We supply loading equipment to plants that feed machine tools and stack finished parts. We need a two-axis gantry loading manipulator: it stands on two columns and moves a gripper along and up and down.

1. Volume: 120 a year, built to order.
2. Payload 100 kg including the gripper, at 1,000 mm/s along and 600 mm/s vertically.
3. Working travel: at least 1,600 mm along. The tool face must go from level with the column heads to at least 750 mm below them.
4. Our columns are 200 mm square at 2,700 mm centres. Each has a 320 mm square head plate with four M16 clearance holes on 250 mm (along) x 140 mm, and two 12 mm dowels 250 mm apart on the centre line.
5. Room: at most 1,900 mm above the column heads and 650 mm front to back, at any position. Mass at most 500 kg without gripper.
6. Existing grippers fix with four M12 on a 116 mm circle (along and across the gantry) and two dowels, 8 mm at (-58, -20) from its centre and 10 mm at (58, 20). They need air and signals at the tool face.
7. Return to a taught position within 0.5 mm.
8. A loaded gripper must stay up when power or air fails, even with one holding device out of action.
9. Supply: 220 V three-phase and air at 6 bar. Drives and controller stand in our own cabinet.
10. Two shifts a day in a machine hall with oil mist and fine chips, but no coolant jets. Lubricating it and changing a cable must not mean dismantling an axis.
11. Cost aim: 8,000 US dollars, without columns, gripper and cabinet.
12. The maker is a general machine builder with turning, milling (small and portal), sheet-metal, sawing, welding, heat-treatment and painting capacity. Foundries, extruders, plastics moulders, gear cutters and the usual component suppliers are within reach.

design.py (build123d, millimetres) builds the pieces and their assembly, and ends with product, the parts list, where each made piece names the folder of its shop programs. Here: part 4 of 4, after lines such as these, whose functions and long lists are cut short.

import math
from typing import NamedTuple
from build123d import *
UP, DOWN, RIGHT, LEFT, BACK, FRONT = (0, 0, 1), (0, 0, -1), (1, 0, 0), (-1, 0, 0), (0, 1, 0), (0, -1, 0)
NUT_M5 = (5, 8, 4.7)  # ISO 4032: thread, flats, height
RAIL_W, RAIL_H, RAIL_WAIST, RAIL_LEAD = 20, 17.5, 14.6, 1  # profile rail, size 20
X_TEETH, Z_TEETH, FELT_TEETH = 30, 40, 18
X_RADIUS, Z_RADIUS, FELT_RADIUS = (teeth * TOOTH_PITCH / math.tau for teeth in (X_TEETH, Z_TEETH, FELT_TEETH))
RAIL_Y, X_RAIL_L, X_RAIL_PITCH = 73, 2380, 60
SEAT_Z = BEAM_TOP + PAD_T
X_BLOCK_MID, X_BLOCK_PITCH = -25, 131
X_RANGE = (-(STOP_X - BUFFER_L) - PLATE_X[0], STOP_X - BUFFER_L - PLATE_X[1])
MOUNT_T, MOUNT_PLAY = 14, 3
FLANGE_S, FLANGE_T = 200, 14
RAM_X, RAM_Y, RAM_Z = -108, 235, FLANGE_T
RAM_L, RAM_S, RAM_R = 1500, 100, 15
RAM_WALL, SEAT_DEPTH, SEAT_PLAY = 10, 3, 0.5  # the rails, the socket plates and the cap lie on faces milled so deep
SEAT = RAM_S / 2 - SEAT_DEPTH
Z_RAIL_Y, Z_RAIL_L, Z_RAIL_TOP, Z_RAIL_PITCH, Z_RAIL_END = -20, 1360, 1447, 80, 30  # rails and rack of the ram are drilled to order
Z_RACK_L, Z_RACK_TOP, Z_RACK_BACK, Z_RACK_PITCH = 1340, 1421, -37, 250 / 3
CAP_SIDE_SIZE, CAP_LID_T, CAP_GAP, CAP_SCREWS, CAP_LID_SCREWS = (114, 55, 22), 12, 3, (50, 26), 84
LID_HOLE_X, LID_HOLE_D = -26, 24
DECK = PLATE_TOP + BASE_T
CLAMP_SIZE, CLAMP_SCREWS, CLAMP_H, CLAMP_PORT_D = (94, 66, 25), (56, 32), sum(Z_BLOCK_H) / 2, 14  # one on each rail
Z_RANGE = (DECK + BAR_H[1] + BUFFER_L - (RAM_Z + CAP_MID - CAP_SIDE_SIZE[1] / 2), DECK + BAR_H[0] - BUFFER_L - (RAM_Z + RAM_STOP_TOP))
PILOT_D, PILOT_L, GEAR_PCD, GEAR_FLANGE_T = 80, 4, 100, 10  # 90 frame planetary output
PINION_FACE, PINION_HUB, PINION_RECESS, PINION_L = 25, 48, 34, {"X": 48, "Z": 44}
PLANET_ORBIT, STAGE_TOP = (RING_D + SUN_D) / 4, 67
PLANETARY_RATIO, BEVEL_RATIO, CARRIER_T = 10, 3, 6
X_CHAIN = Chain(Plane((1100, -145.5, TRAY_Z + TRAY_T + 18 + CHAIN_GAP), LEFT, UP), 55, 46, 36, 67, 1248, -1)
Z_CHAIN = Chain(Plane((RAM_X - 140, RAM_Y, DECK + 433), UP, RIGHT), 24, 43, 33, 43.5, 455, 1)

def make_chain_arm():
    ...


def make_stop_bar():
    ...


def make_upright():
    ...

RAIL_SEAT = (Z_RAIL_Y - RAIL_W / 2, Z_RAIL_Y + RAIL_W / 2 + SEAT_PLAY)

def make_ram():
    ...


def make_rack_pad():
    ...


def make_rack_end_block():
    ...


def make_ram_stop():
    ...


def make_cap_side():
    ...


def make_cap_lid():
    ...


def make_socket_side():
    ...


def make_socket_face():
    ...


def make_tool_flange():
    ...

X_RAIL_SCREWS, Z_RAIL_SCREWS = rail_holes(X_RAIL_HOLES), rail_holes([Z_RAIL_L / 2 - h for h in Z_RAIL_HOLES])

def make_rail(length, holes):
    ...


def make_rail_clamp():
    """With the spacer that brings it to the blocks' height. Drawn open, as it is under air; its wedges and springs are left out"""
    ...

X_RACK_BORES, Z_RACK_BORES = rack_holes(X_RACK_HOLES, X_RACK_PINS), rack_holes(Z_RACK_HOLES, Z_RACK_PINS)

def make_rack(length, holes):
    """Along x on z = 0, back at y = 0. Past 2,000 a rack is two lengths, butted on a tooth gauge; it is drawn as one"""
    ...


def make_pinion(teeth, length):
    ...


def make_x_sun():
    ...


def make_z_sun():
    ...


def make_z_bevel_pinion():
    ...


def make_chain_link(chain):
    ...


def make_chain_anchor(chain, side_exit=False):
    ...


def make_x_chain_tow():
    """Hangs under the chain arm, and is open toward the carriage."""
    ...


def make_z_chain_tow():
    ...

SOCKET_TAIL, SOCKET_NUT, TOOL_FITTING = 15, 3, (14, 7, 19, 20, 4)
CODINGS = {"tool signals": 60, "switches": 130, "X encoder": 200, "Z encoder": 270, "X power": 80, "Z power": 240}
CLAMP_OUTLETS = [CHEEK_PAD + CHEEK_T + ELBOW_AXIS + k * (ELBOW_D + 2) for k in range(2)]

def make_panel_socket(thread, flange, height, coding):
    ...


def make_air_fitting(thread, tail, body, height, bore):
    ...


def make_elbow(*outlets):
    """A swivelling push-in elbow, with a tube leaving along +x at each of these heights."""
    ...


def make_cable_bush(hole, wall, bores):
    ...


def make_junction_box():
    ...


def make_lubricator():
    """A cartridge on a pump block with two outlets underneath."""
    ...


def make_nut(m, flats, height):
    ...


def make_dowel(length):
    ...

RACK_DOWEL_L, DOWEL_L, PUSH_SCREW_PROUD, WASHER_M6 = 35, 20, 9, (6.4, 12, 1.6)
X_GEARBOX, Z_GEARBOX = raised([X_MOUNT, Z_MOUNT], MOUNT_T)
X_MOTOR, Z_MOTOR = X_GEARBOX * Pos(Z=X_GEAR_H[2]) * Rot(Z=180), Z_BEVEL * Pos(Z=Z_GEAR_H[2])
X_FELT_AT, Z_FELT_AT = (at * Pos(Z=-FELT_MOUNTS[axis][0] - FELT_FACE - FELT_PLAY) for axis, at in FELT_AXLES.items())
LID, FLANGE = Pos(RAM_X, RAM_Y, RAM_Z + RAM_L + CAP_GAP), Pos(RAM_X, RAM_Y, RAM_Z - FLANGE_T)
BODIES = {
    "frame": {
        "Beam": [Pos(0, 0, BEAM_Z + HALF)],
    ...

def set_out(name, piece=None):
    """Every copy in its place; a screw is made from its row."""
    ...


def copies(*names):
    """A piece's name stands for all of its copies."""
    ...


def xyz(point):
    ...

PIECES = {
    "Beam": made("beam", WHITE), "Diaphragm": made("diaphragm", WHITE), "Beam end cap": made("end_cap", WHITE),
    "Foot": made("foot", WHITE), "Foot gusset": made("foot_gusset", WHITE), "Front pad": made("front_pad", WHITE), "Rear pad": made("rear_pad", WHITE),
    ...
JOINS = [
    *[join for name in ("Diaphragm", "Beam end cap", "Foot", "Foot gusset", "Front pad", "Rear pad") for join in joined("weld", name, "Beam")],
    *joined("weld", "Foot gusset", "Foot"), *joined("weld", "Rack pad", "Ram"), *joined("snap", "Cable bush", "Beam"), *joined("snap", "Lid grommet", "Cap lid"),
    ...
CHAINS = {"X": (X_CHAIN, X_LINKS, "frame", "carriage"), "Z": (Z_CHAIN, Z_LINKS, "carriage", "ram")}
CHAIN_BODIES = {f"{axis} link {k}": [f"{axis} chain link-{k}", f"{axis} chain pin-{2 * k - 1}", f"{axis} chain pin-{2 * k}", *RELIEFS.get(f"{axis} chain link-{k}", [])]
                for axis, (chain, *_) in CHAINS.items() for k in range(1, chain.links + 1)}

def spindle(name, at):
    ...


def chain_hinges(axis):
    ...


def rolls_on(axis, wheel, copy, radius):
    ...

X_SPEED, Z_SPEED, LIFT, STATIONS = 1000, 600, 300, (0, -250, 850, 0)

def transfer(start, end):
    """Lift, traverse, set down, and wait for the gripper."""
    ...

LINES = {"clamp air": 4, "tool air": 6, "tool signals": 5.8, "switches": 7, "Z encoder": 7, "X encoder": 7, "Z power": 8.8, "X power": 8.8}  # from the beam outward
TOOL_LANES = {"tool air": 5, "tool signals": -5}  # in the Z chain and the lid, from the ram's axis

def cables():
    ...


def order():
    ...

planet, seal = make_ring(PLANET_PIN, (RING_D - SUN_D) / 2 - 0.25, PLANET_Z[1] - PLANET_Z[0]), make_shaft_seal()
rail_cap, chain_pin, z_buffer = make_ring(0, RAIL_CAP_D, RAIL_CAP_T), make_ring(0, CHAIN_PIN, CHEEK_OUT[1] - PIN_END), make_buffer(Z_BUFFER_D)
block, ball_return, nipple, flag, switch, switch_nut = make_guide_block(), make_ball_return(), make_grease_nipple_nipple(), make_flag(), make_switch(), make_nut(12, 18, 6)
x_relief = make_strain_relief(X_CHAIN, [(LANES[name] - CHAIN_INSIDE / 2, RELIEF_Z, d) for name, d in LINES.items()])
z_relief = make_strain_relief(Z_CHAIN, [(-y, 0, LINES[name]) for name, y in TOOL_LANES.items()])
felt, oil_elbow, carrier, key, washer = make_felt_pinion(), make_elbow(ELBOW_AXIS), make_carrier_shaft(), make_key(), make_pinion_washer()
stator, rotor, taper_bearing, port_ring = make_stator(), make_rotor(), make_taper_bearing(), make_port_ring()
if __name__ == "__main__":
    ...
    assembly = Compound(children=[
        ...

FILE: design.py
        *set_out("Stop bar", make_stop_bar()),  # Stop bar
        *set_out("Z guide block", block),  # Z guide block
        *set_out("Z ball return", ball_return),  # Z ball return
        *set_out("Z port ring", port_ring),  # Z port ring
        *set_out("Z grease nipple", nipple),  # Z grease nipple
        *set_out("Rail clamp", make_rail_clamp()),  # Rail clamp
        *set_out("Clamp twin fitting", make_elbow(*CLAMP_OUTLETS)),  # Clamp twin fitting
        *set_out("Clamp fitting", make_elbow(CLAMP_OUTLETS[0])),  # Clamp fitting
        *set_out("Z switch", switch),  # Z switch
        *set_out("Z switch nut", switch_nut),  # Z switch nut
        *set_out("Junction box", make_junction_box()),  # Junction box
        *set_out("Lubricator", make_lubricator()),  # Lubricator
        *set_out("Chain arm", make_chain_arm()),  # Chain arm
        *set_out("X chain tow bracket", make_x_chain_tow()),  # X chain tow bracket
        *set_out("X tow pin", chain_pin),  # X tow pin
        *set_out("X tow nut", make_nut(*NUT_M5)),  # X tow nut
        *set_out("Chain upright", make_upright()),  # Chain upright
        *set_out("Z chain anchor", make_chain_anchor(Z_CHAIN)),  # Z chain anchor
        *set_out("Z anchor nut", make_nut(*NUT_M5)),  # Z anchor nut
        *set_out("X block screw"),  # X block screw
        *set_out("Striker screw"),  # Striker screw
        *set_out("Switch plate screw"),  # Switch plate screw
        *set_out("X slot screw, thread lock"),  # X slot screw, thread lock
        *set_out("X gearbox screw, thread lock"),  # X gearbox screw, thread lock
        *set_out("X motor screw, thread lock"),  # X motor screw, thread lock
        *set_out("Z slot screw, thread lock"),  # Z slot screw, thread lock
        *set_out("Z gearbox screw, thread lock"),  # Z gearbox screw, thread lock
        *set_out("Z motor screw, thread lock"),  # Z motor screw, thread lock
        *set_out("Adjuster screw"),  # Adjuster screw
        *set_out("Pull screw"),  # Pull screw
        *set_out("Push screw"),  # Push screw
        *set_out("Base screw, thread lock"),  # Base screw, thread lock
        *set_out("Tower screw, thread lock"),  # Tower screw, thread lock
        *set_out("Front wall screw"),  # Front wall screw
        *set_out("Back wall screw"),  # Back wall screw
        *set_out("Long gusset screw"),  # Long gusset screw
        *set_out("Short gusset screw"),  # Short gusset screw
        *set_out("Left block screw"),  # Left block screw
        *set_out("Right block screw"),  # Right block screw
        *set_out("Left bar screw"),  # Left bar screw
        *set_out("Right bar screw"),  # Right bar screw
        *set_out("Junction box screw"),  # Junction box screw
        *set_out("Lubricator screw"),  # Lubricator screw
        *set_out("Arm screw, thread lock"),  # Arm screw, thread lock
        *set_out("X tow screw, thread lock"),  # X tow screw, thread lock
        *set_out("Upright screw, thread lock"),  # Upright screw, thread lock
        *set_out("Z anchor screw, thread lock"),  # Z anchor screw, thread lock
        *set_out("Ram", make_ram()),  # Ram
        *set_out("Rack pad", make_rack_pad()),  # Rack pad
        *set_out("Z rail", make_rail(Z_RAIL_L, Z_RAIL_SCREWS)),  # Z rail
        *set_out("Z rail cap", rail_cap),  # Z rail cap
        *set_out("Z rack", make_rack(Z_RACK_L, Z_RACK_BORES)),  # Z rack
        *set_out("Z rack dowel", make_dowel(RACK_DOWEL_L)),  # Z rack dowel
        *set_out("Rack end block", make_rack_end_block()),  # Rack end block
        *set_out("Z flag", flag),  # Z flag
        *set_out("Ram stop", make_ram_stop()),  # Ram stop
        *set_out("Lift buffer", z_buffer),  # Lift buffer
        *set_out("Cap side", make_cap_side()),  # Cap side
        *set_out("Cap buffer", z_buffer),  # Cap buffer
        *set_out("Cap lid", make_cap_lid()),  # Cap lid
        *set_out("Lid grommet", make_cable_bush(LID_HOLE_D, CAP_LID_T, [(y, LINES[name]) for name, y in TOOL_LANES.items()])),  # Lid grommet
        *set_out("Socket side", make_socket_side()),  # Socket side
        *set_out("Socket face", make_socket_face()),  # Socket face
        *set_out("Tool flange", make_tool_flange()),  # Tool flange
        *set_out("Tool air outlet", make_air_fitting(*TOOL_FITTING)),  # Tool air outlet
        *set_out("Tool socket", make_panel_socket(16, 20, SOCKET_NUT + FLANGE_T, CODINGS["tool signals"])),  # Tool socket
        *set_out("Z chain tow bracket", make_z_chain_tow()),  # Z chain tow bracket
        *set_out("Z tow pin", chain_pin),  # Z tow pin
        *set_out("Z rail screw"),  # Z rail screw
        *set_out("Z rack screw"),  # Z rack screw
        *set_out("End block screw"),  # End block screw
        *set_out("Z flag screw"),  # Z flag screw
        *set_out("Ram stop screw"),  # Ram stop screw
        *set_out("Cap side screw, thread lock"),  # Cap side screw, thread lock
        *set_out("Lid screw, thread lock"),  # Lid screw, thread lock
        *set_out("Z tow screw"),  # Z tow screw
        *set_out("Socket side screw, thread lock"),  # Socket side screw, thread lock
        *set_out("Socket face screw, thread lock"),  # Socket face screw, thread lock
        *set_out("Flange screw, thread lock"),  # Flange screw, thread lock
        *set_out("X pinion", make_pinion(X_TEETH, PINION_L["X"])),  # X pinion
        *set_out("X carrier shaft", carrier),  # X carrier shaft
        *set_out("X key", key),  # X key
        *set_out("X planet", planet),  # X planet
        *set_out("X pinion washer", washer),  # X pinion washer
        *set_out("X pinion screw, thread lock"),  # X pinion screw, thread lock
        *set_out("X rotor", rotor),  # X rotor
        *set_out("X sun", make_x_sun()),  # X sun
        *set_out("X hub screw"),  # X hub screw
        *set_out("Z pinion", make_pinion(Z_TEETH, PINION_L["Z"])),  # Z pinion
        *set_out("Z carrier shaft", carrier),  # Z carrier shaft
        *set_out("Z key", key),  # Z key
        *set_out("Z planet", planet),  # Z planet
        *set_out("Z pinion washer", washer),  # Z pinion washer
        *set_out("Z pinion screw, thread lock"),  # Z pinion screw, thread lock
        *set_out("Z sun and crown wheel", make_z_sun()),  # Z sun and crown wheel
        *set_out("Z rotor", rotor),  # Z rotor
        *set_out("Z bevel pinion", make_z_bevel_pinion()),  # Z bevel pinion
        *set_out("Z hub screw"),  # Z hub screw
        *set_out("X felt pinion", felt),  # X felt pinion
        *set_out("Z felt pinion", felt),  # Z felt pinion
        *set_out("X chain link", make_chain_link(X_CHAIN)),  # X chain link
        *set_out("X chain pin", chain_pin),  # X chain pin
        *set_out("Z chain link", make_chain_link(Z_CHAIN)),  # Z chain link
        *set_out("Z chain pin", chain_pin),  # Z chain pin

        *set_out("X strain relief", x_relief),  # X strain relief
        *set_out("Z strain relief", z_relief),  # Z strain relief
    ])

    product = {
        "name": "two-axis gantry loading manipulator",
        "yearly": 120,
        "pieces": PIECES,
        "bodies": {body: copies(*names) for body, names in BODIES.items()} | CHAIN_BODIES,
        # The welded frame is cut on the portal mill in two holdings: first the soles, then, standing on them, both pads.
        "joins": JOINS,
        # X and Z run from buffer to buffer; the soft limits are 1,800 and 855 apart.
        "joints": [
            {"name": "X", "type": "slide", "on": "frame", "moves": "carriage", "at": [X_BLOCK_MID, -RAIL_Y, SEAT_Z + RAIL_H / 2], "axis": RIGHT, "range": X_RANGE},
            {"name": "Z", "type": "slide", "on": "carriage", "moves": "ram", "at": [RAM_X, RAM_Y + Z_RAIL_Y, DECK + CLAMP_H], "axis": UP, "range": Z_RANGE},
            spindle("X pinion", X_GEARBOX), spindle("X rotor", X_MOTOR), spindle("X felt", X_FELT_AT),
            spindle("Z pinion", Z_GEARBOX), spindle("Z sun", Z_GEARBOX * Pos(Z=STAGE_TOP)), spindle("Z rotor", Z_MOTOR), spindle("Z felt", Z_FELT_AT),
            *chain_hinges("X"), *chain_hinges("Z")],
        "stops": [
            {"joint": "X", "at": X_RANGE[0], "between": ["Striker-1", "X buffer-1"]}, {"joint": "X", "at": X_RANGE[1], "between": ["Striker-2", "X buffer-2"]},
            {"joint": "Z", "at": Z_RANGE[0], "between": ["Cap buffer-1", "Stop bar-1"]}, {"joint": "Z", "at": Z_RANGE[1], "between": ["Lift buffer-1", "Stop bar-1"]}],
        "loops": [{"between": [f"{axis} link {chain.links}", towed], "at": xyz(links[-1].position), "axis": BACK} for axis, (chain, links, _, towed) in CHAINS.items()],
        "couples": [
            rolls_on("X", "pinion", "pinion", X_RADIUS), rolls_on("X", "felt", "felt pinion", FELT_RADIUS),
            rolls_on("Z", "pinion", "pinion", Z_RADIUS), rolls_on("Z", "felt", "felt pinion", FELT_RADIUS),
            {"follows": "X rotor", "drive": "X pinion", "ratio": PLANETARY_RATIO, "between": ["X sun-1", "X planet-1"], "unit": True},
            {"follows": "Z sun", "drive": "Z pinion", "ratio": PLANETARY_RATIO, "between": ["Z sun and crown wheel-1", "Z planet-1"], "unit": True},
            {"follows": "Z rotor", "drive": "Z sun", "ratio": BEVEL_RATIO, "between": ["Z bevel pinion-1", "Z sun and crown wheel-1"], "unit": True}],
        # Both motors are of one type, but for the keys in their sockets: 4 N m up to 3,000 rpm, and 1.2 kW beyond. Z turns 4,050 rpm at full speed, where it still gives 1,840 N against 1,620 N of ram and payload.
        # Peak is each drive's torque limit. At Z's it puts 12 kN on the front output bearing, whose static rating is 54 kN.
        # Without power the X brake stops the carriage with 2,500 N, harder than any planned move slows down, so it stops short of the buffers.
        # These are meant only for a creeping axis (250 mm/s). A full-speed run past the limit switches still needs shock absorbers and stronger stops, on both axes.
        # The Z brake holds 5,600 N, and the two rail clamps 3,000 N: either alone holds the loaded ram.
        # The machine works inside the user's fence, whose doors are in the stop circuit.
        "drives": [
            {"joint": "X", "by": ["X stator-1", "X rotor-1"], "rated": 1190, "peak": 2400, "speed": X_SPEED, "brake": True},
            {"joint": "Z", "by": ["Z stator-1", "Z rotor-1"], "rated": 2600, "peak": 3900, "speed": Z_SPEED, "brake": True}],
        "tools": [{"on": "Tool flange-1", "at": xyz(FLANGE.position), "payload_kg": 100}],
        # All rails come from the cabinet, through the connector panel; its stop button brakes both axes, drops brakes and clamps, then cuts both drives.
        # Each drive has a 16 A breaker, limits its cable's current, and reads its motor's thermal protector through the encoder cable.
        # Earth: the user's lug under the earth screw bonds panel and beam; the earth cores of the motor cables bond motors and carriage.
        # 220 V three-phase, 5 A (10 A peak) each: the drives to the motors, cables "X power" and "Z power", 6 x 0.75 mm2 with earth, shielded.
        # 24 V, 0.8 A each: two brake relays to the brakes, two cores of each power cable.
        # 5 V, 0.2 A each: the drives' feedback inputs to the encoders, cables "X encoder" and "Z encoder".
        # 24 V, 0.1 A: controller inputs to four limit and two home switches, cable "switches", by the junction box.
        # 24 V, 2 A: controller inputs and outputs to the tool socket, cable "tool signals".
        # Air at 6 bar: clamp valve to both rail clamps, hose "clamp air"; a pressure switch behind that valve enables the Z drive. Tool valve to the flange, hose "tool air".
        "cables": cables(),
        "order": order(),
        "show": [step for start, end in zip(STATIONS, STATIONS[1:]) for step in transfer(start, end)],
        "tolerances": {
            **{f"{axis} gearbox plate": {"general": "ISO 2768-mK", "datums": [[0, -PILOT_D / 2 - 5, MOUNT_T], [PILOT_D / 2, 0, MOUNT_T / 2]],
                                         "features": [{"at": [PILOT_D / 2, 0, MOUNT_T / 2], "size": "H7", "ra": 1.6}]} for axis in CHAINS},
            "Ram": {"general": "ISO 2768-mK", "datums": [[-SEAT, Z_RAIL_Y + 6, RAM_L / 2], [-SEAT - SEAT_DEPTH / 2, RAIL_SEAT[0], RAM_L / 2]],
                    "features": [{"at": [SEAT, Z_RAIL_Y + 6, RAM_L / 2], "place": 0.03}]},
            "together": [["Carriage plate", "Bracket base"], ["Bracket base", "Left cheek"]]},
        "stands": False,
        "mounted": copies("Foot"),
        "spec": {"grams": 440000, "volts": 220, "watts": 3000}}
